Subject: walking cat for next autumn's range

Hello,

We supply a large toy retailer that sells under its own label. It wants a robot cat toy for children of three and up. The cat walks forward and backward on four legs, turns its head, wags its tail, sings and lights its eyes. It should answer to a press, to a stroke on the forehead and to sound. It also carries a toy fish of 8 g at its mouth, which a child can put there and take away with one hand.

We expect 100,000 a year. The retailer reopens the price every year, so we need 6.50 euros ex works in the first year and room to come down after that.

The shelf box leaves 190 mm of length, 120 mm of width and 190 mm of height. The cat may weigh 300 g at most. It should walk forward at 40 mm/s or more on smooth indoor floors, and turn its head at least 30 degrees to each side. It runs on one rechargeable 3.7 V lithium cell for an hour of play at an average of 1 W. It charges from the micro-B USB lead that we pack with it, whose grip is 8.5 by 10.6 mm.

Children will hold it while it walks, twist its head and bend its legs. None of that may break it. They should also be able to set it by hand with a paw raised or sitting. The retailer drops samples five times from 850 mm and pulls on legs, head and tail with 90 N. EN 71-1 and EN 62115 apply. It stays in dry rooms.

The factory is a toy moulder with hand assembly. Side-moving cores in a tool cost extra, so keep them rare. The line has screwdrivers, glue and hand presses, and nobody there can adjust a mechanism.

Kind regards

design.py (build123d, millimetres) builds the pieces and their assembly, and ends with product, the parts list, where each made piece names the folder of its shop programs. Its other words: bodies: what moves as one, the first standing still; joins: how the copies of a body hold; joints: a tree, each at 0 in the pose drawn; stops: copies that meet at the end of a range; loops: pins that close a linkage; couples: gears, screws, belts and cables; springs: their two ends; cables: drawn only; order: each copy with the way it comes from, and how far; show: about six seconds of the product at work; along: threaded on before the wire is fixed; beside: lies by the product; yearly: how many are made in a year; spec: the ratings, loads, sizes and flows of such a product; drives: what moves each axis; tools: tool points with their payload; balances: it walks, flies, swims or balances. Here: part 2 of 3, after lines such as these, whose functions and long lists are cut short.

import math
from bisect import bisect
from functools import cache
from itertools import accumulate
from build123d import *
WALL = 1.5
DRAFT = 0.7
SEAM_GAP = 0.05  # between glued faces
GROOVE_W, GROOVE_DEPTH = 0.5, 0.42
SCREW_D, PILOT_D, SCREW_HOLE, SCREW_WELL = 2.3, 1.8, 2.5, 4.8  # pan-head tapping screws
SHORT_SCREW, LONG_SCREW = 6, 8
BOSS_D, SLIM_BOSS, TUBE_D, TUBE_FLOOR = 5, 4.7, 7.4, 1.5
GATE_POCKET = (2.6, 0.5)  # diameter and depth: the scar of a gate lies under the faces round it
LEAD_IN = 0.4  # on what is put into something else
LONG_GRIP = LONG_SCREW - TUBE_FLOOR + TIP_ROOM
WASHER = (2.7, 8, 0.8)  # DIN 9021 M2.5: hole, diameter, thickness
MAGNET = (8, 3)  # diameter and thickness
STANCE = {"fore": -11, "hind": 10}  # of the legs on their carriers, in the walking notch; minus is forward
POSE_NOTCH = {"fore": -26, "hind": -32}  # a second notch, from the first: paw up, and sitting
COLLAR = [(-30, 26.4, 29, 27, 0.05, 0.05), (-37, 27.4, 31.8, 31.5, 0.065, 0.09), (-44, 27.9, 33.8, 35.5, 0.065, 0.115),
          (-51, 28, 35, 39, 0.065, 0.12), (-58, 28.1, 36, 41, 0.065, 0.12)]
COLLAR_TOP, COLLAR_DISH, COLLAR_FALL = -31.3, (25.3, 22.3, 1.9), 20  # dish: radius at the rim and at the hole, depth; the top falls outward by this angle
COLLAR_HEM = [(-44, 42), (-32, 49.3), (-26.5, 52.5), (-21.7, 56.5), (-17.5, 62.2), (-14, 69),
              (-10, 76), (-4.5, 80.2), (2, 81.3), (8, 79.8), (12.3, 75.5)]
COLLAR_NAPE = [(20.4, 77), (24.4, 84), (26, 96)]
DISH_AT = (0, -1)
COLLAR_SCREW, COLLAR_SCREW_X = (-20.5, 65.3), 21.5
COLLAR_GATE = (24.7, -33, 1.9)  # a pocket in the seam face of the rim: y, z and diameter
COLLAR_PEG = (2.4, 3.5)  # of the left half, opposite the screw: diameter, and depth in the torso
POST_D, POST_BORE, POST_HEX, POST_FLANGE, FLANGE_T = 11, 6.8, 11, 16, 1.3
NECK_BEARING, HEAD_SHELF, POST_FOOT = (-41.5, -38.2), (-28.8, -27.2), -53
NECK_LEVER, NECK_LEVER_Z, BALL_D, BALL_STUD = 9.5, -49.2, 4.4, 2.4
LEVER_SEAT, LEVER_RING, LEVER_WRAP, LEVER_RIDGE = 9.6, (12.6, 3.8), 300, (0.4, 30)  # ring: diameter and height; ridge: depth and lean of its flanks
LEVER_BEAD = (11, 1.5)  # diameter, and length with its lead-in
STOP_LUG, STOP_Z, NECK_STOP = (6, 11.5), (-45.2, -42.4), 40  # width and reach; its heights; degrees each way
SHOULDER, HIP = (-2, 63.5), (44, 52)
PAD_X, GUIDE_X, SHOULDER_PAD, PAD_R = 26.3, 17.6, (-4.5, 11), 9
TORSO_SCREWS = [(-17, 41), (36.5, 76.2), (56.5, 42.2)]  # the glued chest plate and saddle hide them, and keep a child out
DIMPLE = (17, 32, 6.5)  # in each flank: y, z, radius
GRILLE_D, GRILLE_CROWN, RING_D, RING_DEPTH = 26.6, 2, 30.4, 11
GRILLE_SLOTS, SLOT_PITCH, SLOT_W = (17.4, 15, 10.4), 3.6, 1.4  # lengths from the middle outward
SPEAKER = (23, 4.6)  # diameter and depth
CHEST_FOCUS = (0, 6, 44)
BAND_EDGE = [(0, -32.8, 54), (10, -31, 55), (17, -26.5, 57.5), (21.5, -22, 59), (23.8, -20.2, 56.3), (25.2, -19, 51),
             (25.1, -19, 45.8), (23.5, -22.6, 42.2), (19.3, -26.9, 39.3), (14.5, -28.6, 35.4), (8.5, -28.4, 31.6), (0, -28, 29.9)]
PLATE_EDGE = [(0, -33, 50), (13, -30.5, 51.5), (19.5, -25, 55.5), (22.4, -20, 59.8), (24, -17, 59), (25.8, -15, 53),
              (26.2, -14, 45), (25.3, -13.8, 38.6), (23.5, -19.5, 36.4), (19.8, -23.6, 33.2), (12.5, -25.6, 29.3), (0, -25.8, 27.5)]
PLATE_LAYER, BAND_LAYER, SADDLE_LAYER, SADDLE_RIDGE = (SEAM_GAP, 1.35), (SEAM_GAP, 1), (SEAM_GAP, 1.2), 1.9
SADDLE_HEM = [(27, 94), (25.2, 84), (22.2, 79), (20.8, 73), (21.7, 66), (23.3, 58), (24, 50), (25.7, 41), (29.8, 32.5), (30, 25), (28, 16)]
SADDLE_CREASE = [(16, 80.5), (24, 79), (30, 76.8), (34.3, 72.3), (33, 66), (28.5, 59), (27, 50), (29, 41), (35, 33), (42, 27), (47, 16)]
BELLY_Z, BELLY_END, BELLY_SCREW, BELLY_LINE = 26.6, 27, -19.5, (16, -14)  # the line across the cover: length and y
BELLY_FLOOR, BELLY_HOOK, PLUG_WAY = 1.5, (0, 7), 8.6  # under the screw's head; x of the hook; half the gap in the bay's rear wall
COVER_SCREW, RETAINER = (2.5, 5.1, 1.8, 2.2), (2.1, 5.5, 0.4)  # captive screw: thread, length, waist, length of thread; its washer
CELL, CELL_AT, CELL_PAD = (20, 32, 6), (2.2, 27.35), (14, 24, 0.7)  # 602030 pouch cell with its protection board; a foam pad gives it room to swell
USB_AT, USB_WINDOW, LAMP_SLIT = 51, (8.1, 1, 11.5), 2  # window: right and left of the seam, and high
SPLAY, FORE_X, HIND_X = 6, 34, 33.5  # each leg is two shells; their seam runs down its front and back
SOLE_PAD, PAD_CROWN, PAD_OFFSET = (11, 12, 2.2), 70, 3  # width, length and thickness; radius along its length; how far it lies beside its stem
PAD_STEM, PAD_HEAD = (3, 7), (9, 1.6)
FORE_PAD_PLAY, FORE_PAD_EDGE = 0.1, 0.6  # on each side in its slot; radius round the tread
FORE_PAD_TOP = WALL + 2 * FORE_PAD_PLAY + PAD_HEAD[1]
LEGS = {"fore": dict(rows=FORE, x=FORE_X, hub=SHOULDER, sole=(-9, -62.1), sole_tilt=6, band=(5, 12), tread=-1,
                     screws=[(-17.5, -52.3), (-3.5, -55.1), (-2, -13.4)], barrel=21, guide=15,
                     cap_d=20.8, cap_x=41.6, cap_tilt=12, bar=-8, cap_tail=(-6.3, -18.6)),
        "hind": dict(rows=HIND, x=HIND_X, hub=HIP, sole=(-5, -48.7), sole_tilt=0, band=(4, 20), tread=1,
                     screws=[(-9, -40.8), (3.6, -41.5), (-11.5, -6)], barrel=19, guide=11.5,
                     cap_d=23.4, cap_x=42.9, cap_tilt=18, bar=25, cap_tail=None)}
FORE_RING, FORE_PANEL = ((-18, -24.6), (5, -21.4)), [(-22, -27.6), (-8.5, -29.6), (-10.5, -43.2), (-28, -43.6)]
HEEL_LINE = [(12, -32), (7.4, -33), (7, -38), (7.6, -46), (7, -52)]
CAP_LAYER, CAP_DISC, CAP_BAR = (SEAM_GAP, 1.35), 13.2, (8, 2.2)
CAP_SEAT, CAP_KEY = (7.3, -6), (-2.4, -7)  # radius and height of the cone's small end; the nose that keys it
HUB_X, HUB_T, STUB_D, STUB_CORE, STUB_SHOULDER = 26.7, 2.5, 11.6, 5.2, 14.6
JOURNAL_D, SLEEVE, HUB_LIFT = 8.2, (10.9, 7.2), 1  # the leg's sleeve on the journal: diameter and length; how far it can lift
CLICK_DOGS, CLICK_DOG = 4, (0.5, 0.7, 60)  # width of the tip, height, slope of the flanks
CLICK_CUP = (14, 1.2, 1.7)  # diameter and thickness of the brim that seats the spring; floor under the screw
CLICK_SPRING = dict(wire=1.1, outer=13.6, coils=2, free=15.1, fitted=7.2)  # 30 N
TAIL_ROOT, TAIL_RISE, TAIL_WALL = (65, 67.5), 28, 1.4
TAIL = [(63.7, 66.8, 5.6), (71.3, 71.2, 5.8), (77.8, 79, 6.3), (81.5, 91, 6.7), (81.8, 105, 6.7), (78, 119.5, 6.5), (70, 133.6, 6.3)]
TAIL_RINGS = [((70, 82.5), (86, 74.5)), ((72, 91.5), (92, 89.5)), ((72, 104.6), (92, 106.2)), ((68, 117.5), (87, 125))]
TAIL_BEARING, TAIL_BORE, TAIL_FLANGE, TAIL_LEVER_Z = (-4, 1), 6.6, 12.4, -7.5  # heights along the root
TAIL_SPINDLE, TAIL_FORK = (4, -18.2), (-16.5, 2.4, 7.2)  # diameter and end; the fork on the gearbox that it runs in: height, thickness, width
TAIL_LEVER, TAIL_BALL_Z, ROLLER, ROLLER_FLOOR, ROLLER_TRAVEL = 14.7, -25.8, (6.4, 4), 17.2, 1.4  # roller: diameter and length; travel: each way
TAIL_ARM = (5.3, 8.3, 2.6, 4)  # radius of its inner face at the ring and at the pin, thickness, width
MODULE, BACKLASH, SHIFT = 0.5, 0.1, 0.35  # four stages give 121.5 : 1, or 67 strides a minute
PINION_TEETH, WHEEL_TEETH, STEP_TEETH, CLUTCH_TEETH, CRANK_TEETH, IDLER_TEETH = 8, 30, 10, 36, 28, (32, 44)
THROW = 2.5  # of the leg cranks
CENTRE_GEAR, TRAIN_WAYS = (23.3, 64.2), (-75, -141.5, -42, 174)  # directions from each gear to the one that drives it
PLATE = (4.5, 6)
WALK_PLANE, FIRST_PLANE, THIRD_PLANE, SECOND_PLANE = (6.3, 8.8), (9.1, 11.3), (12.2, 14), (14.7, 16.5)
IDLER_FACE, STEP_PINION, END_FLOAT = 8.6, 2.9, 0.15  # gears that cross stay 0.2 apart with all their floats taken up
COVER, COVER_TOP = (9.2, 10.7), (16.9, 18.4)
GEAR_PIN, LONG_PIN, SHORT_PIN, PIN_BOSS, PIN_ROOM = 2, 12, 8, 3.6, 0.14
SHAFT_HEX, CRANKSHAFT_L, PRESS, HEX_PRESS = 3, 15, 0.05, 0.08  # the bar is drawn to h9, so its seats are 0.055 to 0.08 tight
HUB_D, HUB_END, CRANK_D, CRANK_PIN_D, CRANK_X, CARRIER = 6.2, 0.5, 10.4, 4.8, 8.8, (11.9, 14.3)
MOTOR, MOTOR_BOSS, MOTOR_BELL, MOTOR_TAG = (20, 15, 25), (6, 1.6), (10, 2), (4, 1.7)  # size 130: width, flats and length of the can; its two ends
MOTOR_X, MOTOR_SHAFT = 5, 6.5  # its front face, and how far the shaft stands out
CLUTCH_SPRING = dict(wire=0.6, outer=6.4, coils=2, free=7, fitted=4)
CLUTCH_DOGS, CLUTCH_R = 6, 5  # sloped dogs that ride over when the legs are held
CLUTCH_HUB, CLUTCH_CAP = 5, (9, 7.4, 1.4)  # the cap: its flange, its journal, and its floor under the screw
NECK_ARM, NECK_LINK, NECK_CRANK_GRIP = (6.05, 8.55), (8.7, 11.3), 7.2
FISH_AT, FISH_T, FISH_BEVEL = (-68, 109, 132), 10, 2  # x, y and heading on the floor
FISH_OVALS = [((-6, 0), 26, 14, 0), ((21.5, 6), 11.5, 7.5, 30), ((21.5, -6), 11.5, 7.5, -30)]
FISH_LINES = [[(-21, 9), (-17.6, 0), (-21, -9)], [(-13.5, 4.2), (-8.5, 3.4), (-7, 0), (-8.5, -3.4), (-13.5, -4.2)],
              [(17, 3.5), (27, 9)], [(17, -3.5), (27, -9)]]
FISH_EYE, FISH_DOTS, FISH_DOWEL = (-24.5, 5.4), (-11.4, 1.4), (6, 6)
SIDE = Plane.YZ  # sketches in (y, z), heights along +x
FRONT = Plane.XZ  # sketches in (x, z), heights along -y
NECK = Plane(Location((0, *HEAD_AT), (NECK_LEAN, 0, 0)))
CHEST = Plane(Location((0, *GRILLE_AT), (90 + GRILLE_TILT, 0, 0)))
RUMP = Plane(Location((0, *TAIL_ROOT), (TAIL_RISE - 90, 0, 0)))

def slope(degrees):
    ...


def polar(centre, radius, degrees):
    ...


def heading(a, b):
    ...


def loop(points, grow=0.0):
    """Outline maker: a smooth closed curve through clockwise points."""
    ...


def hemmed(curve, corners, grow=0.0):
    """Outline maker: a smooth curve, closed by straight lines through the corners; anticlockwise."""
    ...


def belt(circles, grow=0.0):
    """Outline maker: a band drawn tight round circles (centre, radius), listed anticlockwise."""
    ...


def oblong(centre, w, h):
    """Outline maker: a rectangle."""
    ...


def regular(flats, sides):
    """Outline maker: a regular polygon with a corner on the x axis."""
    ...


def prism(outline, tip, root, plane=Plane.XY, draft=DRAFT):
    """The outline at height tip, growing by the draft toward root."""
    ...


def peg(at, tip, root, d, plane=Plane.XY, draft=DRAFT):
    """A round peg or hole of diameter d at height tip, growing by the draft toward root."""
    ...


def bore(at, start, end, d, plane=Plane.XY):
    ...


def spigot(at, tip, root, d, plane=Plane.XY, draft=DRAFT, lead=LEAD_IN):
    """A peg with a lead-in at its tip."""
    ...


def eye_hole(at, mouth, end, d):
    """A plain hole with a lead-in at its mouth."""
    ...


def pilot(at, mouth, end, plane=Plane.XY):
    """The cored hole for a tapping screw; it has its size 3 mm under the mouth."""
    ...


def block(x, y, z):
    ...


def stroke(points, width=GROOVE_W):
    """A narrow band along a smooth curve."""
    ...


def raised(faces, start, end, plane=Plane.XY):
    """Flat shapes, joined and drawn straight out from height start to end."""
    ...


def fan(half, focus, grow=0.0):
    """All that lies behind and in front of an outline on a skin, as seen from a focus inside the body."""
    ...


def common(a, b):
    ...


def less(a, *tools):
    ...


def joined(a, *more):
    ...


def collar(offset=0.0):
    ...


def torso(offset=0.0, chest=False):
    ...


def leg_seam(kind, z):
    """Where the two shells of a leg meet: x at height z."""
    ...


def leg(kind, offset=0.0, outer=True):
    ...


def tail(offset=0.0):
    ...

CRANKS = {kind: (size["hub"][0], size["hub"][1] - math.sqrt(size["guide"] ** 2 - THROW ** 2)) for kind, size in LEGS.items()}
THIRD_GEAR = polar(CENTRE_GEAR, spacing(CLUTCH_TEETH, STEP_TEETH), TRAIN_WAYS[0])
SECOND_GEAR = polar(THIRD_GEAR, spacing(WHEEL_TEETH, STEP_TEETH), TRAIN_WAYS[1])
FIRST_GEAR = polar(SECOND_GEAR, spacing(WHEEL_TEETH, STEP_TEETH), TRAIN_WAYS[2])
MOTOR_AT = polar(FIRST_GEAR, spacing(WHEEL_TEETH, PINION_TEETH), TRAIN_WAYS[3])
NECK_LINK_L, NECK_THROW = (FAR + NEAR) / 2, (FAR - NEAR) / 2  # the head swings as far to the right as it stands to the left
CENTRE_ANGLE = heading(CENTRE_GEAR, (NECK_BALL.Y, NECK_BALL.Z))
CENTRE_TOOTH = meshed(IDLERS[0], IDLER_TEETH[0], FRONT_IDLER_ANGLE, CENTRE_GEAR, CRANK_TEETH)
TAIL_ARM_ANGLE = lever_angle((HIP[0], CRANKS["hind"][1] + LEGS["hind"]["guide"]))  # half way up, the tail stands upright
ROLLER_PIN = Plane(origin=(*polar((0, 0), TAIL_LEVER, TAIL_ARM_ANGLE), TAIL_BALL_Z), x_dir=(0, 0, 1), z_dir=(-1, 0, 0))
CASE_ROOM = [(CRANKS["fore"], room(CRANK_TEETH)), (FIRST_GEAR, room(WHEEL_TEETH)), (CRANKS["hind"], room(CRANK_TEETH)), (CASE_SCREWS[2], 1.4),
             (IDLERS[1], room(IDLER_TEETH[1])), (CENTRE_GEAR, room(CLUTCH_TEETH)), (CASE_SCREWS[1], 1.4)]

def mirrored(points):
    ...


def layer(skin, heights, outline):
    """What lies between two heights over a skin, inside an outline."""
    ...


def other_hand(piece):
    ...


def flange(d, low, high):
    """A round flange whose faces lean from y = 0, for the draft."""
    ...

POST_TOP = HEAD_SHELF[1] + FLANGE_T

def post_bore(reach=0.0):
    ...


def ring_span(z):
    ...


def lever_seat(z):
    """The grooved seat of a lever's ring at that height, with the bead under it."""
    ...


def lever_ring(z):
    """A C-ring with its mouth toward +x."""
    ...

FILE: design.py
def make_neck_post():
    (width, reach), shoulder = STOP_LUG, ring_span(NECK_LEVER_Z)[1] + 0.1
    with BuildPart() as post:
        add([lever_seat(NECK_LEVER_Z), flange(POST_D + 0.4, shoulder, shoulder + 1)])
        add(bore((0, 0), shoulder + 0.5, NECK_BEARING[1] + 1, POST_D))
        add(prism(regular(POST_HEX, 6), NECK_BEARING[1] + 1, POST_TOP - 0.5, draft=0))
        add([flange(POST_FLANGE, z, z + FLANGE_T)
             for z in (NECK_BEARING[0] - FLANGE_T - 0.15, NECK_BEARING[1] + 0.05, HEAD_SHELF[0] - FLANGE_T, HEAD_SHELF[1])])
        add(prism(oblong((0, sum(STOP_Z) / 2), width, STOP_Z[1] - STOP_Z[0]), reach, 2, FRONT))
        add(post_bore(), mode=Mode.SUBTRACT)
    return post.part


def make_neck_lever():
    with BuildPart() as lever:
        add([lever_ring(NECK_LEVER_Z), bore((0, NECK_LEVER_Z), -NECK_LEVER, -LEVER_SEAT / 2 - 0.5, BALL_STUD, SIDE)])
        add(Solid.make_sphere(BALL_D / 2, Plane(origin=(-NECK_LEVER, 0, NECK_LEVER_Z), z_dir=(-1, 0, 0), x_dir=(0, 0, 1))))
        split(bisect_by=SIDE.offset(0.4 - NECK_LEVER - BALL_D / 2))  # room for the front carrier
    return lever.part


# ---------------------------------------------------------------- Torso

def sideways(frame):
    """Sketches in the (y, z) of a frame, heights along x."""
    return Plane(frame.location * SIDE.location)


def ledge(y, z, frame=Plane.XY):
    """A rib that runs from the seam out to the torso's wall."""
    return prism(oblong((sum(y) / 2, sum(z) / 2), y[1] - y[0], z[1] - z[0]), 0, 30, sideways(frame))


def neck_stop():
    """The rib that the neck post's lug meets with its flank."""
    width, reach = STOP_LUG
    flank = lambda along: polar(polar((0, 0), width / 2, NECK_STOP), along, NECK_STOP - 90)
    rib = ledge((flank(reach)[1], flank(POST_FLANGE / 2)[1]), (STOP_Z[0], NECK_BEARING[0] + 0.5), NECK)
    return less(rib, block((-20, width / 2), (-30, 10), (STOP_Z[0] - 1, NECK_BEARING[0] + 1)).moved(NECK.location * Rot(0, 0, NECK_STOP)))


def guide(hub, radius):
    """The slot in which a carrier's stub rises and falls, or a band round it."""
    return belt([((hub[0], hub[1] - THROW - 0.2), radius), ((hub[0], hub[1] + THROW + 0.4), radius)])


def guide_slots(grow=0.0, reach=0.5):
    return [prism(guide(hub, STUB_D / 2 + 0.12 + grow), PAD_X + reach, 12, SIDE) for hub in (SHOULDER, HIP)]


def belly_opening(grow=0.0):
    return prism(oblong((BELLY_END - 30, BELLY_Z - 10), 60 + 2 * grow, 20 + 2 * grow), 0, 30, SIDE)


def ring_seat(grow=0.0, depth=SEAM_GAP):
    return bore((0, 0), -RING_DEPTH - depth - grow, 8, RING_D + 0.1 + 2 * grow, CHEST)


def seam_openings(grow=0.0):
    """The openings that both halves of the torso share: belly, neck, tail and speaker."""
    return [belly_opening(grow), bore((0, 0), -50, -30, POST_D + 0.25 + 2 * grow, NECK),
            bore((0, 0), -8, 6, LEVER_SEAT + 0.25 + 2 * grow, RUMP), ring_seat(grow)]


def shoulder_pad(offset=0.0):
    """The raised face behind a foreleg."""
    y, z = SHOULDER
    return prism(belt([((y, z + SHOULDER_PAD[0]), SHOULDER_PAD[1]), ((y, z + THROW + 0.4), PAD_R)], offset), PAD_X + offset, 3 + offset, SIDE)


def usb_window(right, grow=0.0):
    return prism(oblong((66, USB_AT + LAMP_SLIT / 2), 14, USB_WINDOW[2] + LAMP_SLIT + 2 * grow), USB_WINDOW[0 if right else 1] + grow, -2, SIDE)


TORSO_SCREW_X = TUBE_FLOOR + 1 - PLATE[0]  # where the heads bear, toward the right


def torso_wells(grow=0.0):
    return [peg(at, TORSO_SCREW_X - grow, 30, SCREW_WELL + 2 * grow, SIDE) for at in TORSO_SCREWS]


def keeper():
    """A ring behind the path of the neck link's screw: it keeps the neck crank on its shaft."""
    tip = NECK_PIN_END + WASHER[2] + 2.4
    return less(peg(CENTRE_GEAR, tip, 30, 2 * NECK_THROW + 1.2, SIDE), peg(CENTRE_GEAR, 31, tip - 1, 2 * NECK_THROW - 1.6, SIDE))


def torso_half(right):
    """A half of the torso, lying at +x."""
    cell_front, cell_back, ceiling = CELL_AT[0] - CELL[1] / 2 - 0.6, CELL_AT[0] + CELL[1] / 2 + 0.6, CELL_AT[1] + CELL[2] / 2 + CELL_PAD[2] + 0.08
    neck_ledge = ledge((-10, 10), (NECK_BEARING[0], NECK_BEARING[1] - 0.5), NECK)
    ribs = [neck_stop(), neck_ledge, ledge((-22, 22), (-RING_DEPTH - 1.45, -RING_DEPTH - 0.25), CHEST),
            ledge((cell_front - 1.1, cell_back + 1.1), (ceiling, ceiling + 1.1)), ledge((cell_front - 1, cell_front), (BELLY_Z - 1, ceiling + 0.5)),
            prism(oblong((cell_back + 0.5, ceiling - 2.5), 1, 6), PLUG_WAY, 30, SIDE),
            ledge((BELLY_SCREW - 8, cell_front - 0.5), (BELLY_Z - 1, BELLY_Z + 4.3)),
            *(prism(oblong((CELL_AT[0] + y, ceiling - 2), 1, 5), CELL[0] / 2 + 0.4, 30, SIDE) for y in (-8, 8))]
    if right:
        posts = [*(peg(at, -PLATE[0], 30, TUBE_D, SIDE) for at in TORSO_SCREWS),
                 peg(MOTOR_AT, MOTOR[2] + MOTOR_BELL[1] + 0.2 - MOTOR_X, 30, 4, SIDE), keeper(),
                 prism(belt([(TORSO_SCREWS[2], 3.2), (polar(TORSO_SCREWS[2], 4, -50), 3)]), 0, 30, SIDE)]
    else:
        posts = [peg(at, PLATE[1] + SEAM_GAP, 30, BOSS_D + 0.9, SIDE) for at in TORSO_SCREWS]
    gearbox_room = prism(belt(CASE_ROOM, WALL + 0.2), COVER[1] + 0.3, -1, SIDE)
    with BuildPart() as half:
        add(torso())
        add([shoulder_pad(), prism(guide(HIP, PAD_R), PAD_X, 20, SIDE),
             bore((0, 0), NECK_BEARING[0], NECK_BEARING[1], POST_FLANGE, NECK), bore((0, 0), -3, TAIL_BEARING[1], TAIL_FLANGE - 0.1, RUMP)])
        add(peg(COLLAR_SCREW, COLLAR_SCREW_X, -1, BOSS_D, SIDE))
        split(bisect_by=SIDE)
        add([torso(-WALL), less(shoulder_pad(-WALL), neck_ledge)], mode=Mode.SUBTRACT)
        add(common(joined(*ribs, *posts) if right else less(joined(*ribs, *posts), gearbox_room), torso(-WALL + 0.4)))
        add([prism(guide(hub, STUB_D / 2 + wall), GUIDE_X, PAD_X - 1, SIDE) for hub, wall in ((SHOULDER, 2.1), (HIP, WALL))])
        add(common(ledge((-6.4, 6.4), (TAIL_BEARING[0], 0), RUMP), chest(-WALL + 0.4)))
        add([*guide_slots(), *seam_openings(), usb_window(right), bore((0, 0), -RING_DEPTH - 3, 0, 20, CHEST)], mode=Mode.SUBTRACT)
        add([prism(guide(hub, STUB_D / 2 + 0.15), GUIDE_X + 0.6, GUIDE_X - 0.1, SIDE, 40) for hub in (SHOULDER, HIP)], mode=Mode.SUBTRACT)
        add([block((-1, 3), (BELLY_SCREW - 2.55, BELLY_SCREW + 2.55), (BELLY_Z + 1.25, BELLY_Z + 3.35)),
             bore((0, BELLY_SCREW), BELLY_Z - 1, BELLY_Z + 6, 2.8)], mode=Mode.SUBTRACT)
        add(less(bore(DIMPLE[:2], 10, 30, 2 * DIMPLE[2], SIDE), torso(-0.45)), mode=Mode.SUBTRACT)
        if right:
            add([bore(at, -PLATE[1], 1 - PLATE[0], SLIM_BOSS + 0.25, SIDE) for at in TORSO_SCREWS], mode=Mode.SUBTRACT)
            add([*torso_wells(), *(bore(at, -8, 0, SCREW_HOLE, SIDE) for at in TORSO_SCREWS),
                 pilot(COLLAR_SCREW, COLLAR_SCREW_X, COLLAR_SCREW_X - LONG_GRIP, SIDE),
                 prism(oblong((cell_back, ceiling), 5, 6), PLUG_WAY - 0.2, -1, SIDE)], mode=Mode.SUBTRACT)
        else:
            add([spigot(at, PLATE[0] - 1, PLATE[1] + SEAM_GAP, SLIM_BOSS, SIDE) for at in TORSO_SCREWS])
            add(peg(COLLAR_SCREW, COLLAR_SCREW_X - COLLAR_PEG[1] - 0.5, 30, COLLAR_PEG[0] + 0.1, SIDE), mode=Mode.SUBTRACT)
            add([pilot(at, PLATE[0] - 1, LONG_SCREW - TORSO_SCREW_X + 2, SIDE) for at in TORSO_SCREWS], mode=Mode.SUBTRACT)
    return half.part


def make_left_torso():
    return torso_half(False)


def make_right_torso():
    return other_hand(torso_half(True))


def collar_cap(top):
    """All below a height on the neck axis; its top falls away from the seam, for the draft."""
    return prism(oblong((0, top - 30.5), 130, 60), 40, -1, sideways(NECK))


def collar_dish(grow=0.0):
    rim, hole, depth = COLLAR_DISH
    return joined(Solid.make_cone(hole + grow, rim + grow, depth, Plane(origin=(*DISH_AT, COLLAR_TOP - depth))),
                  bore(DISH_AT, COLLAR_TOP, -10, 2 * (rim + grow)),
                  bore(DISH_AT, COLLAR_TOP - 6, COLLAR_TOP - depth, 2 * (hole + grow))).moved(NECK.location)


def collar_well(grow=0.0):
    return peg(COLLAR_SCREW, COLLAR_SCREW_X + TUBE_FLOOR - grow, 35, SCREW_WELL + 2 * grow, SIDE)


def collar_gate():
    return NECK.from_local_coords((GATE_POCKET[1], *COLLAR_GATE[:2]))


def collar_half(right):
    hem = prism(hemmed(COLLAR_HEM[::-1], [(-44, 20), (50, 20), (50, 96), *COLLAR_NAPE[::-1]], -0.3), -1, 35, SIDE)
    crown = peg(DISH_AT, COLLAR_TOP, COLLAR[-1][0] - 1, 2 * COLLAR_DISH[0] + 1.4, NECK, 90 - COLLAR_FALL)
    with BuildPart() as half:
        add(common(collar(), crown))
        split(bisect_by=SIDE)
        add(common(collar(-1.3), collar_cap(COLLAR_TOP - COLLAR_DISH[2] - 1.2)), mode=Mode.SUBTRACT)
        if right:
            add(common(peg(COLLAR_SCREW, COLLAR_SCREW_X, 35, TUBE_D, SIDE), collar(-0.9)))
            add([collar_well(), bore(COLLAR_SCREW, 15, 30, SCREW_HOLE, SIDE)], mode=Mode.SUBTRACT)
        else:
            add(common(spigot(COLLAR_SCREW, COLLAR_SCREW_X - COLLAR_PEG[1], 35, COLLAR_PEG[0], SIDE), collar(-0.9)))
        add([hem, collar_dish(), ring_seat(depth=2), peg(tuple(collar_gate())[1:], GATE_POCKET[1], -1, COLLAR_GATE[2], SIDE)], mode=Mode.SUBTRACT)
        add(torso(SEAM_GAP), mode=Mode.SUBTRACT)
    return half.part


def make_left_collar():
    return collar_half(False)


def make_right_collar():
    return other_hand(collar_half(True))


def saddle_outline(grow=0.0):
    return prism(hemmed(SADDLE_HEM, [(85, 16), (85, 94)], grow), 30, -1, SIDE)


def tail_opening(grow=0.0):
    return bore((0, 0), -6, 8, 2 * (TAIL[0][2] + 0.7 + grow), RUMP)


def saddle_half(right):
    ridge = prism(hemmed(SADDLE_CREASE, [(80, 16), (80, 92), (16, 92)]), 30, -1, SIDE)
    with BuildPart() as saddle:
        add(torso(SADDLE_RIDGE))
        split(bisect_by=SIDE)
        add(less(block((-1, 30), (0, 60), (17, 91)), ridge, torso(SADDLE_LAYER[1])), mode=Mode.SUBTRACT)
        add(saddle_outline(), mode=Mode.INTERSECT)
        add([torso(SADDLE_LAYER[0]), prism(guide(HIP, PAD_R + 0.1), PAD_X + 1, 20, SIDE), tail_opening(), usb_window(right)], mode=Mode.SUBTRACT)
    return saddle.part


def make_left_saddle():
    return saddle_half(False)


def make_right_saddle():
    return other_hand(saddle_half(True))


def chest(offset):
    return torso(offset, True)


def make_chest_plate():
    with BuildPart() as plate:
        add(layer(chest, PLATE_LAYER, less(fan(PLATE_EDGE, CHEST_FOCUS), fan(BAND_EDGE, CHEST_FOCUS, 0.1))))
    return plate.part


def make_chest_band():
    with BuildPart() as band:
        add(layer(chest, BAND_LAYER, fan(BAND_EDGE, CHEST_FOCUS)))
        add(ring_seat(depth=6), mode=Mode.SUBTRACT)
    return band.part


RING_FLOOR = 1.4 - RING_DEPTH


def make_speaker_ring():
    with BuildPart() as ring:
        add(peg((0, 0), 0.3 - GRILLE_CROWN, -RING_DEPTH, RING_D - 0.25))
        fillet(ring.edges().group_by(Axis.Z)[-1], 0.8)
        add([peg((0, 0), RING_FLOOR, 0, GRILLE_D - 0.1), bore((0, 0), -RING_DEPTH - 1, 0, SPEAKER[0] - 4)], mode=Mode.SUBTRACT)
    return ring.part


def make_grille():
    rim, low, lean = GRILLE_D / 2, RING_FLOOR + SEAM_GAP, 7.5 * slope(DRAFT)
    seat, inner = low + 2.05, SPEAKER[0] / 2 - 0.5
    with BuildPart() as grille:
        with BuildSketch(Plane.XZ):
            with BuildLine():
                TangentArc((0, 0), (rim, -GRILLE_CROWN), tangent=(1, 0))
                Polyline((rim, -GRILLE_CROWN), (rim - lean, low), (inner + 0.6, low), (inner + 0.6, seat), (inner, seat), (inner - lean, -2.6))
                TangentArc((0, -1.4), (inner - lean, -2.6), tangent=(1, 0))
                Line((0, -1.4), (0, 0))
            make_face()
        revolve(axis=Axis.Z)
        with BuildSketch(Plane.XY.offset(1)):
            for k, length in enumerate(GRILLE_SLOTS):
                with Locations(*mirrored([((k + 0.5) * SLOT_PITCH, 0)])):
                    SlotOverall(length, SLOT_W, rotation=90)
        extrude(amount=-3.8, mode=Mode.SUBTRACT)
    return grille.part


def belly_well(grow=0.0, top=BELLY_Z - BELLY_FLOOR):
    return prism(belt([((0, BELLY_SCREW - 8), 3.4), ((0, BELLY_SCREW), 3.4)], grow), top, 15)


def belly_room():
    """What the cover may fill of the opening."""
    opening = belly_opening(-0.1)
    return joined(opening, opening.mirror(Plane.YZ))


def make_belly_cover():
    rim = common(chest(-0.4), block((-30, 30), (-40, 60), (BELLY_Z, 30))).faces().filter_by(Plane.XY).sort_by(Axis.Z)[0]
    rests = [prism(oblong((x, CELL_AT[0]), 1.2, CELL[1] - 8), CELL_AT[1] - CELL[2] / 2 - 0.05, 15) for x in (-5, 5)]
    with BuildPart() as cover:
        add(common(chest(0.0), belly_room()))
        add(Solid.extrude(rim.moved(Pos(0, 0, 1)), (0, 0, -12)), mode=Mode.INTERSECT)
        add(less(chest(-WALL), belly_well(1.3, 30), *rests), mode=Mode.SUBTRACT)
        add([belly_well(), bore((0, BELLY_SCREW), 15, 30, 2.8), bore((0, BELLY_SCREW), BELLY_Z - RETAINER[2] - 0.1, 30, RETAINER[1] + 0.3)],
            mode=Mode.SUBTRACT)
        add(less(prism(oblong((0, BELLY_LINE[1]), BELLY_LINE[0], GROOVE_W), BELLY_Z - 1, 15, draft=0), chest(-GROOVE_DEPTH)), mode=Mode.SUBTRACT)
        add(layer(chest, (-WALL - 0.7, -0.8), block((BELLY_HOOK[0] - 0.1, BELLY_HOOK[1] + 0.1), (BELLY_END - 2.5, BELLY_END - 0.1), (10, 30))))
        add(layer(chest, (-WALL - 1.3, -WALL - 0.12), block(BELLY_HOOK, (BELLY_END - 2.4, BELLY_END + 1.8), (10, 30))))
    return cover.part


# ---------------------------------------------------------------- Legs

def leg_parting(kind):
    return Plane(origin=(LEGS[kind]["x"], 0, 0), x_dir=(0, 1, 0), z_dir=(1, 0, slope(SPLAY)))


def sole_frame(kind):
    """A left leg's sole, at the stem of its pad."""
    y, z = LEGS[kind]["sole"]
    return Pos(leg_seam(kind, z), y, z) * Rot(-LEGS[kind]["sole_tilt"], 0, 0)

def under(kind, z):
    """All below a height over the sole; it rises to both sides, for the draft."""
    rise = z + 25 * slope(DRAFT)
    return raised([Face(Wire.make_polygon([(0, z), (-25, rise), (-25, z - 15), (25, z - 15), (25, rise)]))], -40, 40, FRONT).moved(sole_frame(kind))


def round_paw(kind, offset=0.0):
    """What the bevel takes off the edge of a paw."""
    height, lean = LEGS[kind]["band"]
    crease = leg(kind).moved(sole_frame(kind).inverse()).split(Plane.XY.offset(height)).faces().filter_by(Plane.XY).sort_by(Axis.Z)[0]
    rim = sorted(((p.X, p.Y) for p in crease.outer_wire().positions([k / 24 for k in range(24)])), key=lambda p: (60 - heading((0, 0), p)) % 360)
    cone = prism(loop(rim, offset - (height + 1) * slope(lean)), -1, height + 3, draft=lean)
    return less(block((-25, 25), (-40, 40), (-0.5, height + 2.5)), cone).moved(sole_frame(kind))


def pad_slot(kind, grow=0.0):
    return prism(oblong((0, 0), PAD_STEM[0] + 2 * grow, PAD_STEM[1] + 2 * grow), -1, WALL + 0.3, draft=0).moved(sole_frame(kind))


def leg_joint(kind, z):
    """Where the outer shell's boss meets the inner shell's tube."""
    return leg_seam(kind, z) - 2


def leg_wells(kind, grow=0.0):
    return [peg(at, leg_joint(kind, at[1]) - TUBE_FLOOR + grow, 20, SCREW_WELL + 2 * grow, SIDE) for at in LEGS[kind]["screws"]]


def click_dogs(grow=0.0):
    """Radial wedges on the end of a carrier's stub. Grown, they are the notches, in which only the flanks touch."""
    (width, height, flank), inner = CLICK_DOG, JOURNAL_D / 2 - 0.6
    tip, root = height + 8 * grow, -0.3
    half = lambda z: width / 2 + grow + (height - z) / slope(flank)
    section = Face(Wire.make_polygon([(inner, side * half(z), HUB_X + z) for side, z in ((-1, root), (-1, tip), (1, tip), (1, root))]))
    return [Solid.extrude(section, (STUB_D / 2 - 0.1 + 10 * grow - inner, 0, 0)).rotate(Axis.Z, k * 360 / CLICK_DOGS) for k in range(CLICK_DOGS)]


def cap_seat(kind, grow=0.0):
    """The keyed cone by which a cap sits in its leg, in the cap's frame. It is wider than the cap leans, so that both moulds draw."""
    return prism(belt([((0, 0), CAP_SEAT[0]), (CAP_KEY, 1)], grow), CAP_SEAT[1], 2, draft=LEGS[kind]["cap_tilt"] + 2)


def leg_lines(kind, outer):
    if kind == "hind":
        return [stroke(HEEL_LINE, 0.4)] if outer else []
    corners = Wire.make_polygon(FORE_PANEL)
    panel = Face(corners.fillet_2d(1.5, corners.vertices().sort_by(Axis.X)[-2:]))
    return [stroke(list(FORE_RING)), Face(panel.outer_wire().offset_2d(GROOVE_W / 2), [panel.outer_wire().offset_2d(-GROOVE_W / 2)])]


@cache
def leg_shell(kind, outer):
    """The outer or inner shell of a left leg."""
    size = LEGS[kind]
    skin, joints = lambda offset: leg(kind, offset, outer), [(at, leg_joint(kind, at[1])) for at in size["screws"]]
    with BuildPart() as shell:
        add(skin(0.0))
        if not outer:
            add(peg((0, 0), HUB_X, size["x"], size["barrel"], SIDE))
        add(under(kind, 0), mode=Mode.SUBTRACT)
        split(bisect_by=leg_parting(kind), keep=Keep.TOP if outer else Keep.BOTTOM)
        add(less(less(skin(-WALL), under(kind, WALL)), round_paw(kind, -WALL)), mode=Mode.SUBTRACT)
        if outer:
            add(common(Compound([peg(at, x, 60, BOSS_D, SIDE) for at, x in joints]), skin(-WALL + 0.4)))
            add([*(pilot(at, x, x + LONG_GRIP, SIDE) for at, x in joints), cap_seat(kind, 0.06).moved(cap_place(kind))], mode=Mode.SUBTRACT)
        else:
            add(peg((0, 0), HUB_X + HUB_T, size["x"] + 2, size["barrel"] - 2 * WALL, SIDE), mode=Mode.SUBTRACT)
            add([peg((0, 0), HUB_X + SLEEVE[1], HUB_X + 1, SLEEVE[0], SIDE), bore((0, 0), HUB_X + 1, HUB_X + HUB_T, CLICK_CUP[0] + 0.5, SIDE)])
            add(common(Compound([peg(at, leg_seam(kind, at[1]) - 0.45, 20, TUBE_D, SIDE) for at in size["screws"]]), skin(-WALL + 0.4)))
            add([*leg_wells(kind), *(hole for at, x in joints
                                     for hole in (bore(at, 20, 60, SCREW_HOLE, SIDE), bore(at, x, x + 2, BOSS_D + 0.2, SIDE))),
                 peg((0, 0), JOURNAL_END, 20, JOURNAL_D + 0.12, SIDE, 0.55)], mode=Mode.SUBTRACT)
            add([notch.moved(SIDE.location * Rot(0, 0, -STANCE[kind] - turn)) for turn in (0, POSE_NOTCH[kind]) for notch in click_dogs(0.02)],
                mode=Mode.SUBTRACT)
        add(round_paw(kind), mode=Mode.SUBTRACT)
        add(pad_slot(kind), mode=Mode.SUBTRACT)
        if lines := leg_lines(kind, outer):
            add(less(raised(lines, 20, 60, SIDE), skin(-GROOVE_DEPTH)), mode=Mode.SUBTRACT)
    return shell.part


def make_left_fore_outer():
    return leg_shell("fore", True)


def make_left_fore_inner():
    return leg_shell("fore", False)


def make_right_fore_outer():
    return other_hand(leg_shell("fore", True))


def make_right_fore_inner():
    return other_hand(leg_shell("fore", False))


def make_left_hind_outer():
    return leg_shell("hind", True)


def make_left_hind_inner():
    return leg_shell("hind", False)


def make_right_hind_outer():
    return other_hand(leg_shell("hind", True))


def make_right_hind_inner():
    return other_hand(leg_shell("hind", False))


def cap_place(kind, side=1):
    return Plane(origin=(side * LEGS[kind]["cap_x"], 0, 0), x_dir=(0, side, 0), z_dir=(side, 0, slope(LEGS[kind]["cap_tilt"]))).location


def under_cap(kind, offset):
    return leg(kind, offset).moved(cap_place(kind).inverse())


DISC_Z = (-0.85, 0.35)


@cache
def cap(kind):
    size = LEGS[kind]
    with BuildSketch() as outline:
        Circle(size["cap_d"] / 2)
        if size["cap_tail"]:
            add(Face(belt([((0, 0), 3.9), (size["cap_tail"], 1.6)])(0, 0)))
            fillet(outline.vertices().filter_by(lambda v: abs(math.hypot(v.X, v.Y) - size["cap_d"] / 2) < 0.01 and v.Y < -5), 3)
    with BuildPart() as ring:
        add(layer(lambda offset: under_cap(kind, offset), CAP_LAYER, raised(outline.faces(), -8, 5)))
        fillet(ring.faces().filter_by(GeomType.BSPLINE).sort_by(Axis.Z)[-1].edges(), 0.7)
        add(layer(lambda offset: under_cap(kind, offset), (-1.2, 0.4), cap_seat(kind)))
        add(common(bore((0, 0), DISC_Z[0] - 1.2, 3, CAP_DISC + 2.3), under_cap(kind, 0.6)))
        add(bore((0, 0), DISC_Z[0] - SEAM_GAP, 5, CAP_DISC + 0.15), mode=Mode.SUBTRACT)
        with BuildSketch(Plane.XY.offset(DISC_Z[0] - 0.5)):
            SlotOverall(*CAP_BAR, rotation=size["bar"])
        extrude(amount=2.8)
        fillet(ring.faces().filter_by(Plane.XY).sort_by(Axis.Z)[-1].edges(), 0.6)
    return ring.part


def make_left_shoulder_cap():
    return cap("fore")


def make_right_shoulder_cap():
    return other_hand(cap("fore"))


def make_left_hip_cap():
    return cap("hind")


def make_right_hip_cap():
    return other_hand(cap("hind"))


def make_cap_disc():
    with BuildPart() as disc:
        with BuildSketch(Plane.XY.offset(DISC_Z[0])):
            Circle(CAP_DISC / 2)
            SlotOverall(CAP_BAR[0] + 0.15, CAP_BAR[1] + 0.15, mode=Mode.SUBTRACT)
        extrude(amount=DISC_Z[1] - DISC_Z[0])
    return disc.part


def make_sole_pad():
    """A crowned tread with a stem and a head, caught between the two shells of a leg."""
    w, length, thick = SOLE_PAD
    with BuildPart() as pad:
        with BuildSketch(Plane.XY.offset(-thick)):
            with Locations((PAD_OFFSET, 0)):
                RectangleRounded(w, length, 2.5)
        extrude(amount=thick)
        add(bore((0, PAD_CROWN - thick + 0.01), -w, w, 2 * PAD_CROWN, SIDE), mode=Mode.INTERSECT)
        add(prism(oblong((0, 0), *PAD_STEM), 0, WALL + 0.1, draft=0))
        add(block((-PAD_HEAD[0] / 2, PAD_HEAD[0] / 2), (-PAD_STEM[1] / 2, PAD_STEM[1] / 2), (WALL + 0.07, WALL + PAD_HEAD[1])))
    return pad.part


def make_fore_sole_pad():
    """The same tread, stem and head in a hard plastic: with play, a rounded edge, and draft from its middle."""
    (w, length, thick), play = SOLE_PAD, FORE_PAD_PLAY
    drafted = lambda outline, reach: [prism(outline, way * reach, 0, FRONT) for way in (1, -1)]
    top, reach = -length / 2 * slope(DRAFT), PAD_STEM[1] / 2 - play
    with BuildPart() as pad:
        add(drafted(oblong((PAD_OFFSET, top - thick), w, 2 * thick), length / 2))
        fillet(pad.edges().filter_by(Axis.Z).filter_by(lambda edge: abs(edge.center().Y) > 1), 2.5)
        add(bore((0, PAD_CROWN - thick + 0.01), -w, w, 2 * PAD_CROWN, SIDE), mode=Mode.INTERSECT)
        fillet(pad.faces().sort_by(Axis.Z)[0].edges(), FORE_PAD_EDGE)
        add(drafted(oblong((0, WALL / 2), PAD_STEM[0] - 2 * play, WALL + 1), reach))
        add(drafted(oblong((0, FORE_PAD_TOP - PAD_HEAD[1] / 2), *PAD_HEAD), reach))
    return pad.part


# ---------------------------------------------------------------- Tail and fish

TAIL_FACE = TAIL_BEARING[1] + 0.15
TAIL_DOWELS = [TAIL[2][:2], TAIL[5][:2]]
TAIL_SHOULDER = ring_span(TAIL_LEVER_Z)[1] + 0.1
TAIL_BEAD_END = ring_span(TAIL_LEVER_Z)[0] - 0.1 - LEVER_BEAD[1]
MOUTH_UP = Rot(0, 0, -90)  # the lever's ring and its seat, on the tail


def tail_pivot():
    """Journal, flange, seat and spindle."""
    d, end = TAIL_SPINDLE
    return joined(bore((0, 0), TAIL_SHOULDER + 0.5, TAIL_FACE + 1, LEVER_SEAT), flange(TAIL_FLANGE, TAIL_SHOULDER, TAIL_BEARING[0] - 0.15),
                  lever_seat(TAIL_LEVER_Z), peg((0, 0), TAIL_BEAD_END - 2, TAIL_BEAD_END, d, draft=45),
                  bore((0, 0), end, TAIL_BEAD_END - 2, d)).moved(RUMP.location * MOUTH_UP)


def tail_hollow(grow=0.0):
    return joined(bore((0, 0), TAIL_BEAD_END + 1.2, TAIL_FACE + 4, TAIL_BORE + 2 * grow, RUMP),
                  peg((0, 0), TAIL_BEAD_END - 0.8, TAIL_BEAD_END + 1.2, TAIL_BORE - 4 + 2 * grow, RUMP, 45))


def tail_half(dowels):
    root = lambda z: prism(oblong((0, z - 5), 16, 10), 0, 10, sideways(RUMP))
    with BuildPart() as half:
        add(tail())
        split(bisect_by=SIDE)
        add([root(TAIL_FACE), less(tail(-TAIL_WALL), root(TAIL_FACE + 2), root(TAIL_FACE + 2).mirror(Plane.YZ))], mode=Mode.SUBTRACT)
        add(tail_pivot().split(SIDE))
        add(tail_hollow(), mode=Mode.SUBTRACT)
        add(common(Compound([peg(at, 0, 10, 3.8, SIDE) for at in TAIL_DOWELS]), tail(-0.9)))
        add([bore(at, -2, 1, 1.8, SIDE) if dowels else bore(at, -1, 2.5, 1.9, SIDE) for at in TAIL_DOWELS],
            mode=Mode.ADD if dowels else Mode.SUBTRACT)
        add(less(raised([stroke(list(line)) for line in TAIL_RINGS], -1, 10, SIDE), tail(-GROOVE_DEPTH)), mode=Mode.SUBTRACT)
    return half.part


def make_left_tail():
    return tail_half(True)


def make_right_tail():
    return other_hand(tail_half(False))


TAIL_ARM_FOOT = TAIL_BALL_Z - BALL_STUD / 2 - 0.4


def make_tail_lever():
    """A C-ring whose arm runs forward along the tail's axis and turns out to the roller's pin."""
    near, far, thick, width = TAIL_ARM
    section = lambda r, z: Wire.make_polygon([(r, -width / 2, z), (r + thick, 0.4 - width / 2, z), (r + thick, width / 2 - 0.4, z), (r, width / 2, z)])
    arm = Solid.make_loft([section(near, ring_span(TAIL_LEVER_Z)[1]), section(far, TAIL_ARM_FOOT)], ruled=True)
    root = far + 1 - TAIL_LEVER
    with BuildPart() as lever:
        add([lever_ring(TAIL_LEVER_Z).moved(MOUTH_UP), arm.rotate(Axis.Z, TAIL_ARM_ANGLE)])
        add([bore((0, 0), root, -ROLLER[1] / 2 - 0.3, BALL_STUD + 0.7, ROLLER_PIN), spigot((0, 0), ROLLER[1] / 2, root, BALL_STUD, ROLLER_PIN, 0, 0.3)])
    return lever.part


def make_tail_roller():
    d, length = ROLLER
    with BuildPart() as roller:
        Sphere(d / 2)
        Box(d, d, length, mode=Mode.INTERSECT)
        add(eye_hole((0, 0), -length / 2, length / 2, BALL_STUD + 0.15), mode=Mode.SUBTRACT)
    return roller.part


def fish_body(inset):
    oval = lambda at, a, b, lean, less_by, z: Wire([Edge.make_ellipse(a - less_by, b - less_by,
                                                                      Plane(origin=(*at, z), x_dir=(*polar((0, 0), 1, lean), 0), z_dir=(0, 0, 1)))])
    top = FISH_T / 2 - inset
    steps = [(inset, -inset), (inset + 0.1, FISH_T / 2 - FISH_BEVEL - inset / 2), (FISH_BEVEL + inset / 2, top)]
    return joined(*(Solid.make_loft([oval(*size, less_by, z) for less_by, z in steps], ruled=True) for size in FISH_OVALS))


def make_fish_half():
    """Both halves are alike: each has a dowel and a socket."""
    eye = Pos(FISH_EYE[0], 0) * (Face(Wire.make_circle(FISH_EYE[1] / 2), [Wire.make_circle(FISH_EYE[1] / 2 - 0.8)]) - Face.make_rect(10, 0.7))
    dots = [Face(Wire.make_ellipse(1.3, 0.75)).moved(Pos(FISH_DOTS[0], side * FISH_DOTS[1])) for side in (1, -1)]
    floor, (x, y) = FISH_T / 2 - WALL, FISH_DOWEL
    with BuildPart() as half:
        add(fish_body(0))
        add(fish_body(WALL), mode=Mode.SUBTRACT)
        add([peg((0, 0), floor - MAGNET[1], floor + 0.2, MAGNET[0] + 2.2), peg((x, y), 0, floor + 0.2, 3.8),
             peg((x, -y), 0, floor + 0.2, 3.8), bore((x, y), -2, 1, 1.8)])
        add([bore((0, 0), 0, floor, MAGNET[0] + 0.1), bore((x, -y), -1, 2.5, 1.9),
             raised([*eye.faces(), *dots, *(stroke(line, 0.8 if len(line) > 2 else 2.2) for line in FISH_LINES)],
                    FISH_T / 2 - GROOVE_DEPTH, FISH_T)],
            mode=Mode.SUBTRACT)
    return half.part


# ---------------------------------------------------------------- Gearbox: x and y are the cat's y and z, z is its x

def toothed(count, shift=0.0, phase=0.0):
    """An involute gear's outline, 20 degrees, with a tooth at phase. Pinions have shortened tips."""
    pitch, pressure = MODULE * count / 2, math.radians(20)
    base, root, tip = pitch * math.cos(pressure), pitch - MODULE * (1.25 - shift), pitch + MODULE * ((0.75 if count < 12 else 0.95) + shift)
    involute = lambda a: math.tan(a) - a
    at_pitch = (math.pi / 2 + 2 * shift * math.tan(pressure) - BACKLASH / 2 / MODULE) / count
    half = lambda r: math.degrees(at_pitch + involute(pressure) - involute(math.acos(min(base / r, 1))))
    start = max(base, root)
    edges = []
    for k in range(count):
        at = lambda r, side, tooth=k: polar((0, 0), r, phase + tooth * 360 / count + side * half(r))
        for side in (-1, 1):
            edges.append(Edge.make_three_point_arc(*(at(r, side) for r in (start, (start + tip) / 2, tip))))
            if root < start:
                edges.append(Edge.make_line(at(root, side), at(start, side)))
        edges += [Edge.make_line(at(tip, -1), at(tip, 1)), Edge.make_line(at(root, 1), at(root, -1, k + 1))]
    return Face(Wire(edges))


def gear(count, heights, shift=0.0, phase=0.0):
    return Solid.extrude(toothed(count, shift, phase).moved(Pos(0, 0, heights[0])), (0, 0, heights[1] - heights[0]))


def hex_hole(mouth, end):
    """The press seat of a hexagon shaft, with a lead-in at its mouth."""
    inward = math.copysign(1, end - mouth)
    section = regular(SHAFT_HEX - HEX_PRESS, 6)
    return joined(prism(section, mouth, end, draft=0), prism(section, mouth + inward * LEAD_IN, mouth, draft=30))


def make_motor_pinion():
    with BuildPart() as pinion:
        add(gear(PINION_TEETH, (FIRST_PLANE[0] - 1.8, FIRST_PLANE[1] + 0.2), SHIFT))
        add(bore((0, 0), 0, 20, 2 - PRESS), mode=Mode.SUBTRACT)
    return pinion.part


def make_first_gear():
    with BuildPart() as first:
        add([gear(WHEEL_TEETH, FIRST_PLANE, -SHIFT), gear(STEP_TEETH, (FIRST_PLANE[1], SECOND_PLANE[1] + 0.1), SHIFT)])
        add(bore((0, 0), 0, 20, GEAR_PIN + 0.1), mode=Mode.SUBTRACT)
    return first.part


def make_step_gear():
    """The second and third gear; z = 0 is the face between wheel and pinion."""
    with BuildPart() as step:
        add([gear(WHEEL_TEETH, (0, THIRD_PLANE[1] - THIRD_PLANE[0]), -SHIFT), gear(STEP_TEETH, (-STEP_PINION, 0), SHIFT)])
        add(bore((0, 0), -5, 5, GEAR_PIN + 0.1), mode=Mode.SUBTRACT)
    return step.part


def clutch_dogs(grow=0.0):
    return [Solid.make_cone(0.9 + grow, 0.5 + grow, 0.4 + grow, Plane(origin=(*polar((0, 0), CLUTCH_R, k * 360 / CLUTCH_DOGS), FIRST_PLANE[0])))
            for k in range(CLUTCH_DOGS)]


SPRING_SEAT = FIRST_PLANE[1] + CLUTCH_SPRING["fitted"]
CLUTCH_HUB_END = SPRING_SEAT + 0.6
CLUTCH_SCREW_X = CLUTCH_HUB_END + CLUTCH_CAP[2]


def make_centre_gear():
    """Its hub carries the clutch gear, the spring and the cap, so no press fit bears the spring."""
    with BuildPart() as centre:
        add(gear(CRANK_TEETH, WALK_PLANE, 0, CENTRE_TOOTH - CENTRE_ANGLE))
        add([bore((0, 0), WALK_PLANE[1], FIRST_PLANE[0], 2 * CLUTCH_R + 2.2), bore((0, 0), PLATE[1] + 0.1, WALK_PLANE[0], HUB_D + 2.4),
             peg((0, 0), HUB_END, WALK_PLANE[0], HUB_D), bore((0, 0), FIRST_PLANE[0], FIRST_PLANE[1] + 0.6, CLUTCH_HUB), *clutch_dogs()])
        add(spigot((0, 0), CLUTCH_HUB_END, FIRST_PLANE[1], CLUTCH_HUB - 0.15))
        add([hex_hole(HUB_END, CRANKSHAFT_L - NECK_CRANK_GRIP), pilot((0, 0), CLUTCH_HUB_END, CLUTCH_SCREW_X - LONG_SCREW - 0.5)], mode=Mode.SUBTRACT)
    return centre.part


def make_clutch_gear():
    with BuildPart() as clutch:
        add(gear(CLUTCH_TEETH, FIRST_PLANE, -SHIFT))
        add([bore((0, 0), 0, 20, CLUTCH_HUB + 0.12), *clutch_dogs(0.03)], mode=Mode.SUBTRACT)
    return clutch.part


IDLER_HUB, IDLER_GATE = (PLATE[1] + 0.1, COVER[0] - END_FLOAT), (0, 4.4, IDLER_FACE - GATE_POCKET[1])
CLUTCH_FLANGE_X, CLUTCH_CAP_END = COVER_TOP[0] - END_FLOAT, COVER_TOP[1] + 0.6


def make_clutch_cap():
    flange_d, journal, floor = CLUTCH_CAP
    with BuildPart() as seat:
        add([bore((0, 0), SPRING_SEAT, CLUTCH_FLANGE_X, flange_d), spigot((0, 0), CLUTCH_CAP_END, CLUTCH_FLANGE_X, journal, draft=0)])
        add([bore((0, 0), SPRING_SEAT, CLUTCH_HUB_END, CLUTCH_HUB - 0.1), bore((0, 0), SPRING_SEAT, 20, SCREW_HOLE),
             bore((0, 0), CLUTCH_SCREW_X, 20, SCREW_WELL)], mode=Mode.SUBTRACT)
    return seat.part


def tube(outer, inner, height):
    with BuildPart() as ring:
        add(bore((0, 0), 0, height, outer))
        add(bore((0, 0), 0, height, inner), mode=Mode.SUBTRACT)
    return ring.part


def coil(size):
    return tube(size["outer"], size["outer"] - 2 * size["wire"], size["fitted"])


def make_clutch_spring():
    return coil(CLUTCH_SPRING)


def idler(count):
    with BuildPart() as wheel:
        add([gear(count, (WALK_PLANE[0], IDLER_FACE)), bore((0, 0), *IDLER_HUB, 4)])
        add([bore((0, 0), 0, 20, GEAR_PIN + 0.1), bore(IDLER_GATE[:2], IDLER_GATE[2], 20, GATE_POCKET[0])], mode=Mode.SUBTRACT)
    return wheel.part


def make_front_idler():
    return idler(IDLER_TEETH[0])


def make_rear_idler():
    return idler(IDLER_TEETH[1])


CRANK_PIN_END = CARRIER[1] + 0.2


def crank_body(toothed_rim):
    """A crank with its journal; z runs outward. Its pin stands at +x."""
    with BuildPart() as crank:
        add([bore((0, 0), CRANK_X, CARRIER[0] - 0.15, CRANK_D),
             spigot((THROW, 0), CRANK_PIN_END, CRANK_X, CRANK_PIN_D, draft=0, lead=0.25), peg((0, 0), HUB_END, CRANK_X, HUB_D)])
        if toothed_rim:
            add([gear(CRANK_TEETH, WALK_PLANE), bore((0, 0), PLATE[1] + 0.1, WALK_PLANE[0], HUB_D + 2.4)])
        add([hex_hole(HUB_END, CRANKSHAFT_L / 2), pilot((THROW, 0), CRANK_PIN_END, CRANK_PIN_END - 4.6),
             peg((THROW, 0), CRANK_PIN_END - 5.8, CRANK_PIN_END - 4.5, 1, draft=15),
             bore((-2.3, 0), CRANK_X + (0 if toothed_rim else 1), 20, 3.2)], mode=Mode.SUBTRACT)
    return crank.part


def make_crank_gear():
    return crank_body(True)


def make_crank():
    return crank_body(False)


def make_crankshaft():
    """Of both pairs of leg cranks, and of the neck crank."""
    with BuildPart() as shaft:
        with BuildSketch():
            RegularPolygon(SHAFT_HEX / 2, 6, major_radius=False)
        extrude(amount=CRANKSHAFT_L)
    return shaft.part


JOURNAL_END = HUB_X + SLEEVE[1] + HUB_LIFT
CUP_BRIM = HUB_X + HUB_T + CLICK_SPRING["fitted"]


def carrier_gate(kind):
    return 0, 5.2 - LEGS[kind]["guide"], CARRIER[0] + GATE_POCKET[1]


def carrier(kind):
    """It rides on the crank pin, and its stub slides in the torso's slot and carries the leg; z runs outward.
    Its shoulder stands behind the slot, so that the torso takes a pull on the leg."""
    eye = (0, -LEGS[kind]["guide"])
    shoulder = [((side * (STUB_SHOULDER - STUB_D - 0.4) / 2, 0), STUB_D / 2 + 0.2) for side in (1, -1)]
    socket = [((side * ROLLER_TRAVEL, 0), ROLLER[0] / 2 + 0.04) for side in (1, -1)]
    with BuildPart() as link:
        add(prism(belt([(eye, 4.3), *((at, r + 0.1) for at, r in shoulder)]), *CARRIER, draft=0))
        add([prism(belt(shoulder), GUIDE_X - 0.4, CARRIER[1]), peg((0, 0), HUB_X - 0.1, CARRIER[1], STUB_D),
             spigot((0, 0), JOURNAL_END, HUB_X - 1, JOURNAL_D, draft=0.55), *click_dogs()])
        add([eye_hole(eye, *CARRIER, CRANK_PIN_D + 0.15), pilot((0, 0), JOURNAL_END, HUB_X - 3), peg((0, 0), HUB_X - 2, 10, STUB_CORE),
             peg(carrier_gate(kind)[:2], carrier_gate(kind)[2], 10, GATE_POCKET[0])], mode=Mode.SUBTRACT)
        if kind == "hind":
            add(prism(belt(socket), ROLLER_FLOOR, 10, draft=0.55).rotate(Axis.Z, -TAIL_RISE), mode=Mode.SUBTRACT)
    return link.part


def make_click_cup():
    """It seats the spring, and stops the leg's sleeve when the leg is pulled."""
    d, brim, floor = CLICK_CUP
    with BuildPart() as cup:
        add([bore((0, 0), CUP_BRIM, CUP_BRIM + brim, d), spigot((0, 0), JOURNAL_END, CUP_BRIM, SLEEVE[0] + 0.2, draft=0, lead=0.25)])
        add([bore((0, 0), JOURNAL_END, CUP_BRIM + brim, SCREW_HOLE), bore((0, 0), JOURNAL_END + floor, CUP_BRIM + brim, SCREW_WELL)], mode=Mode.SUBTRACT)
    return cup.part


def make_click_spring():
    return coil(CLICK_SPRING)


def make_front_carrier():
    return carrier("fore")


def make_rear_carrier():
    return carrier("hind")


NECK_PIN_END = NECK_LINK[0] + 4.8


def make_neck_crank():
    """Its pin rocks the neck; z runs to the cat's right."""
    with BuildPart() as crank:
        add([peg((0, 0), 0, NECK_ARM[0], HUB_D), spigot((NECK_THROW, 0), NECK_PIN_END, NECK_ARM[1], CRANK_PIN_D, draft=0, lead=0.25)])
        add(prism(belt([((0, 0), HUB_D / 2 + 1.2), ((NECK_THROW, 0), CRANK_PIN_D / 2 + 0.8)]), *NECK_ARM, draft=0))
        add([hex_hole(0, NECK_CRANK_GRIP), pilot((NECK_THROW, 0), NECK_PIN_END, NECK_PIN_END - 5.7)], mode=Mode.SUBTRACT)
    return crank.part


def make_neck_link():
    """A bar from the crank's eye at the origin to the ball's eye on +x."""
    pin_eye, ball_eye = (NECK_LINK[0], NECK_PIN_END - 0.2), (6.9, NECK_LINK[1])
    with BuildPart() as bar:
        add([block((0, NECK_LINK_L), (-1.8, 1.8), NECK_LINK), peg((0, 0), *pin_eye[::-1], CRANK_PIN_D + 3), peg((NECK_LINK_L, 0), *ball_eye, BALL_D + 2.8)])
        add([eye_hole((0, 0), *pin_eye, CRANK_PIN_D + 0.15), eye_hole((NECK_LINK_L, 0), *ball_eye, BALL_D + 0.15)], mode=Mode.SUBTRACT)
    return bar.part


def motor_section(grow=0.0):
    def make(more, z):
        r, flat = MOTOR[0] / 2 + grow + more, MOTOR[1] / 2 + grow + more
        x = math.sqrt(r * r - flat * flat)
        return Wire([Edge.make_three_point_arc((x, -flat, z), (r, 0, z), (x, flat, z)), Edge.make_line((x, flat, z), (-x, flat, z)),
                     Edge.make_three_point_arc((-x, flat, z), (-r, 0, z), (-x, -flat, z)), Edge.make_line((-x, -flat, z), (x, -flat, z))])
    return make


PIN_FOOT = COVER_TOP[0] + 0.6 - LONG_PIN
SHORT_PIN_FOOT = COVER[1] - 0.2 - SHORT_PIN
REDUCTION = (FIRST_GEAR, SECOND_GEAR, THIRD_GEAR)


def case_bores():
    return [peg(at, PLATE[1] + 0.5, -12, HUB_D + 0.25, draft=0.55) for at in (*CRANKS.values(), CENTRE_GEAR)]


def fork(at, angle, thick, width, gap, floor, tip):
    """A notched post that stands on the back of the case's plate."""
    place = Plane(origin=(*at, 0), x_dir=(*polar((0, 0), 1, angle), 0), z_dir=(0, 0, 1))
    notch = oblong((0, 0), thick + 2, gap)
    return less(prism(oblong((0, 0), thick, width), tip, PLATE[0], place),
                prism(notch, floor, tip, place, 0.55), prism(notch, tip + 0.8, tip, place, 30))
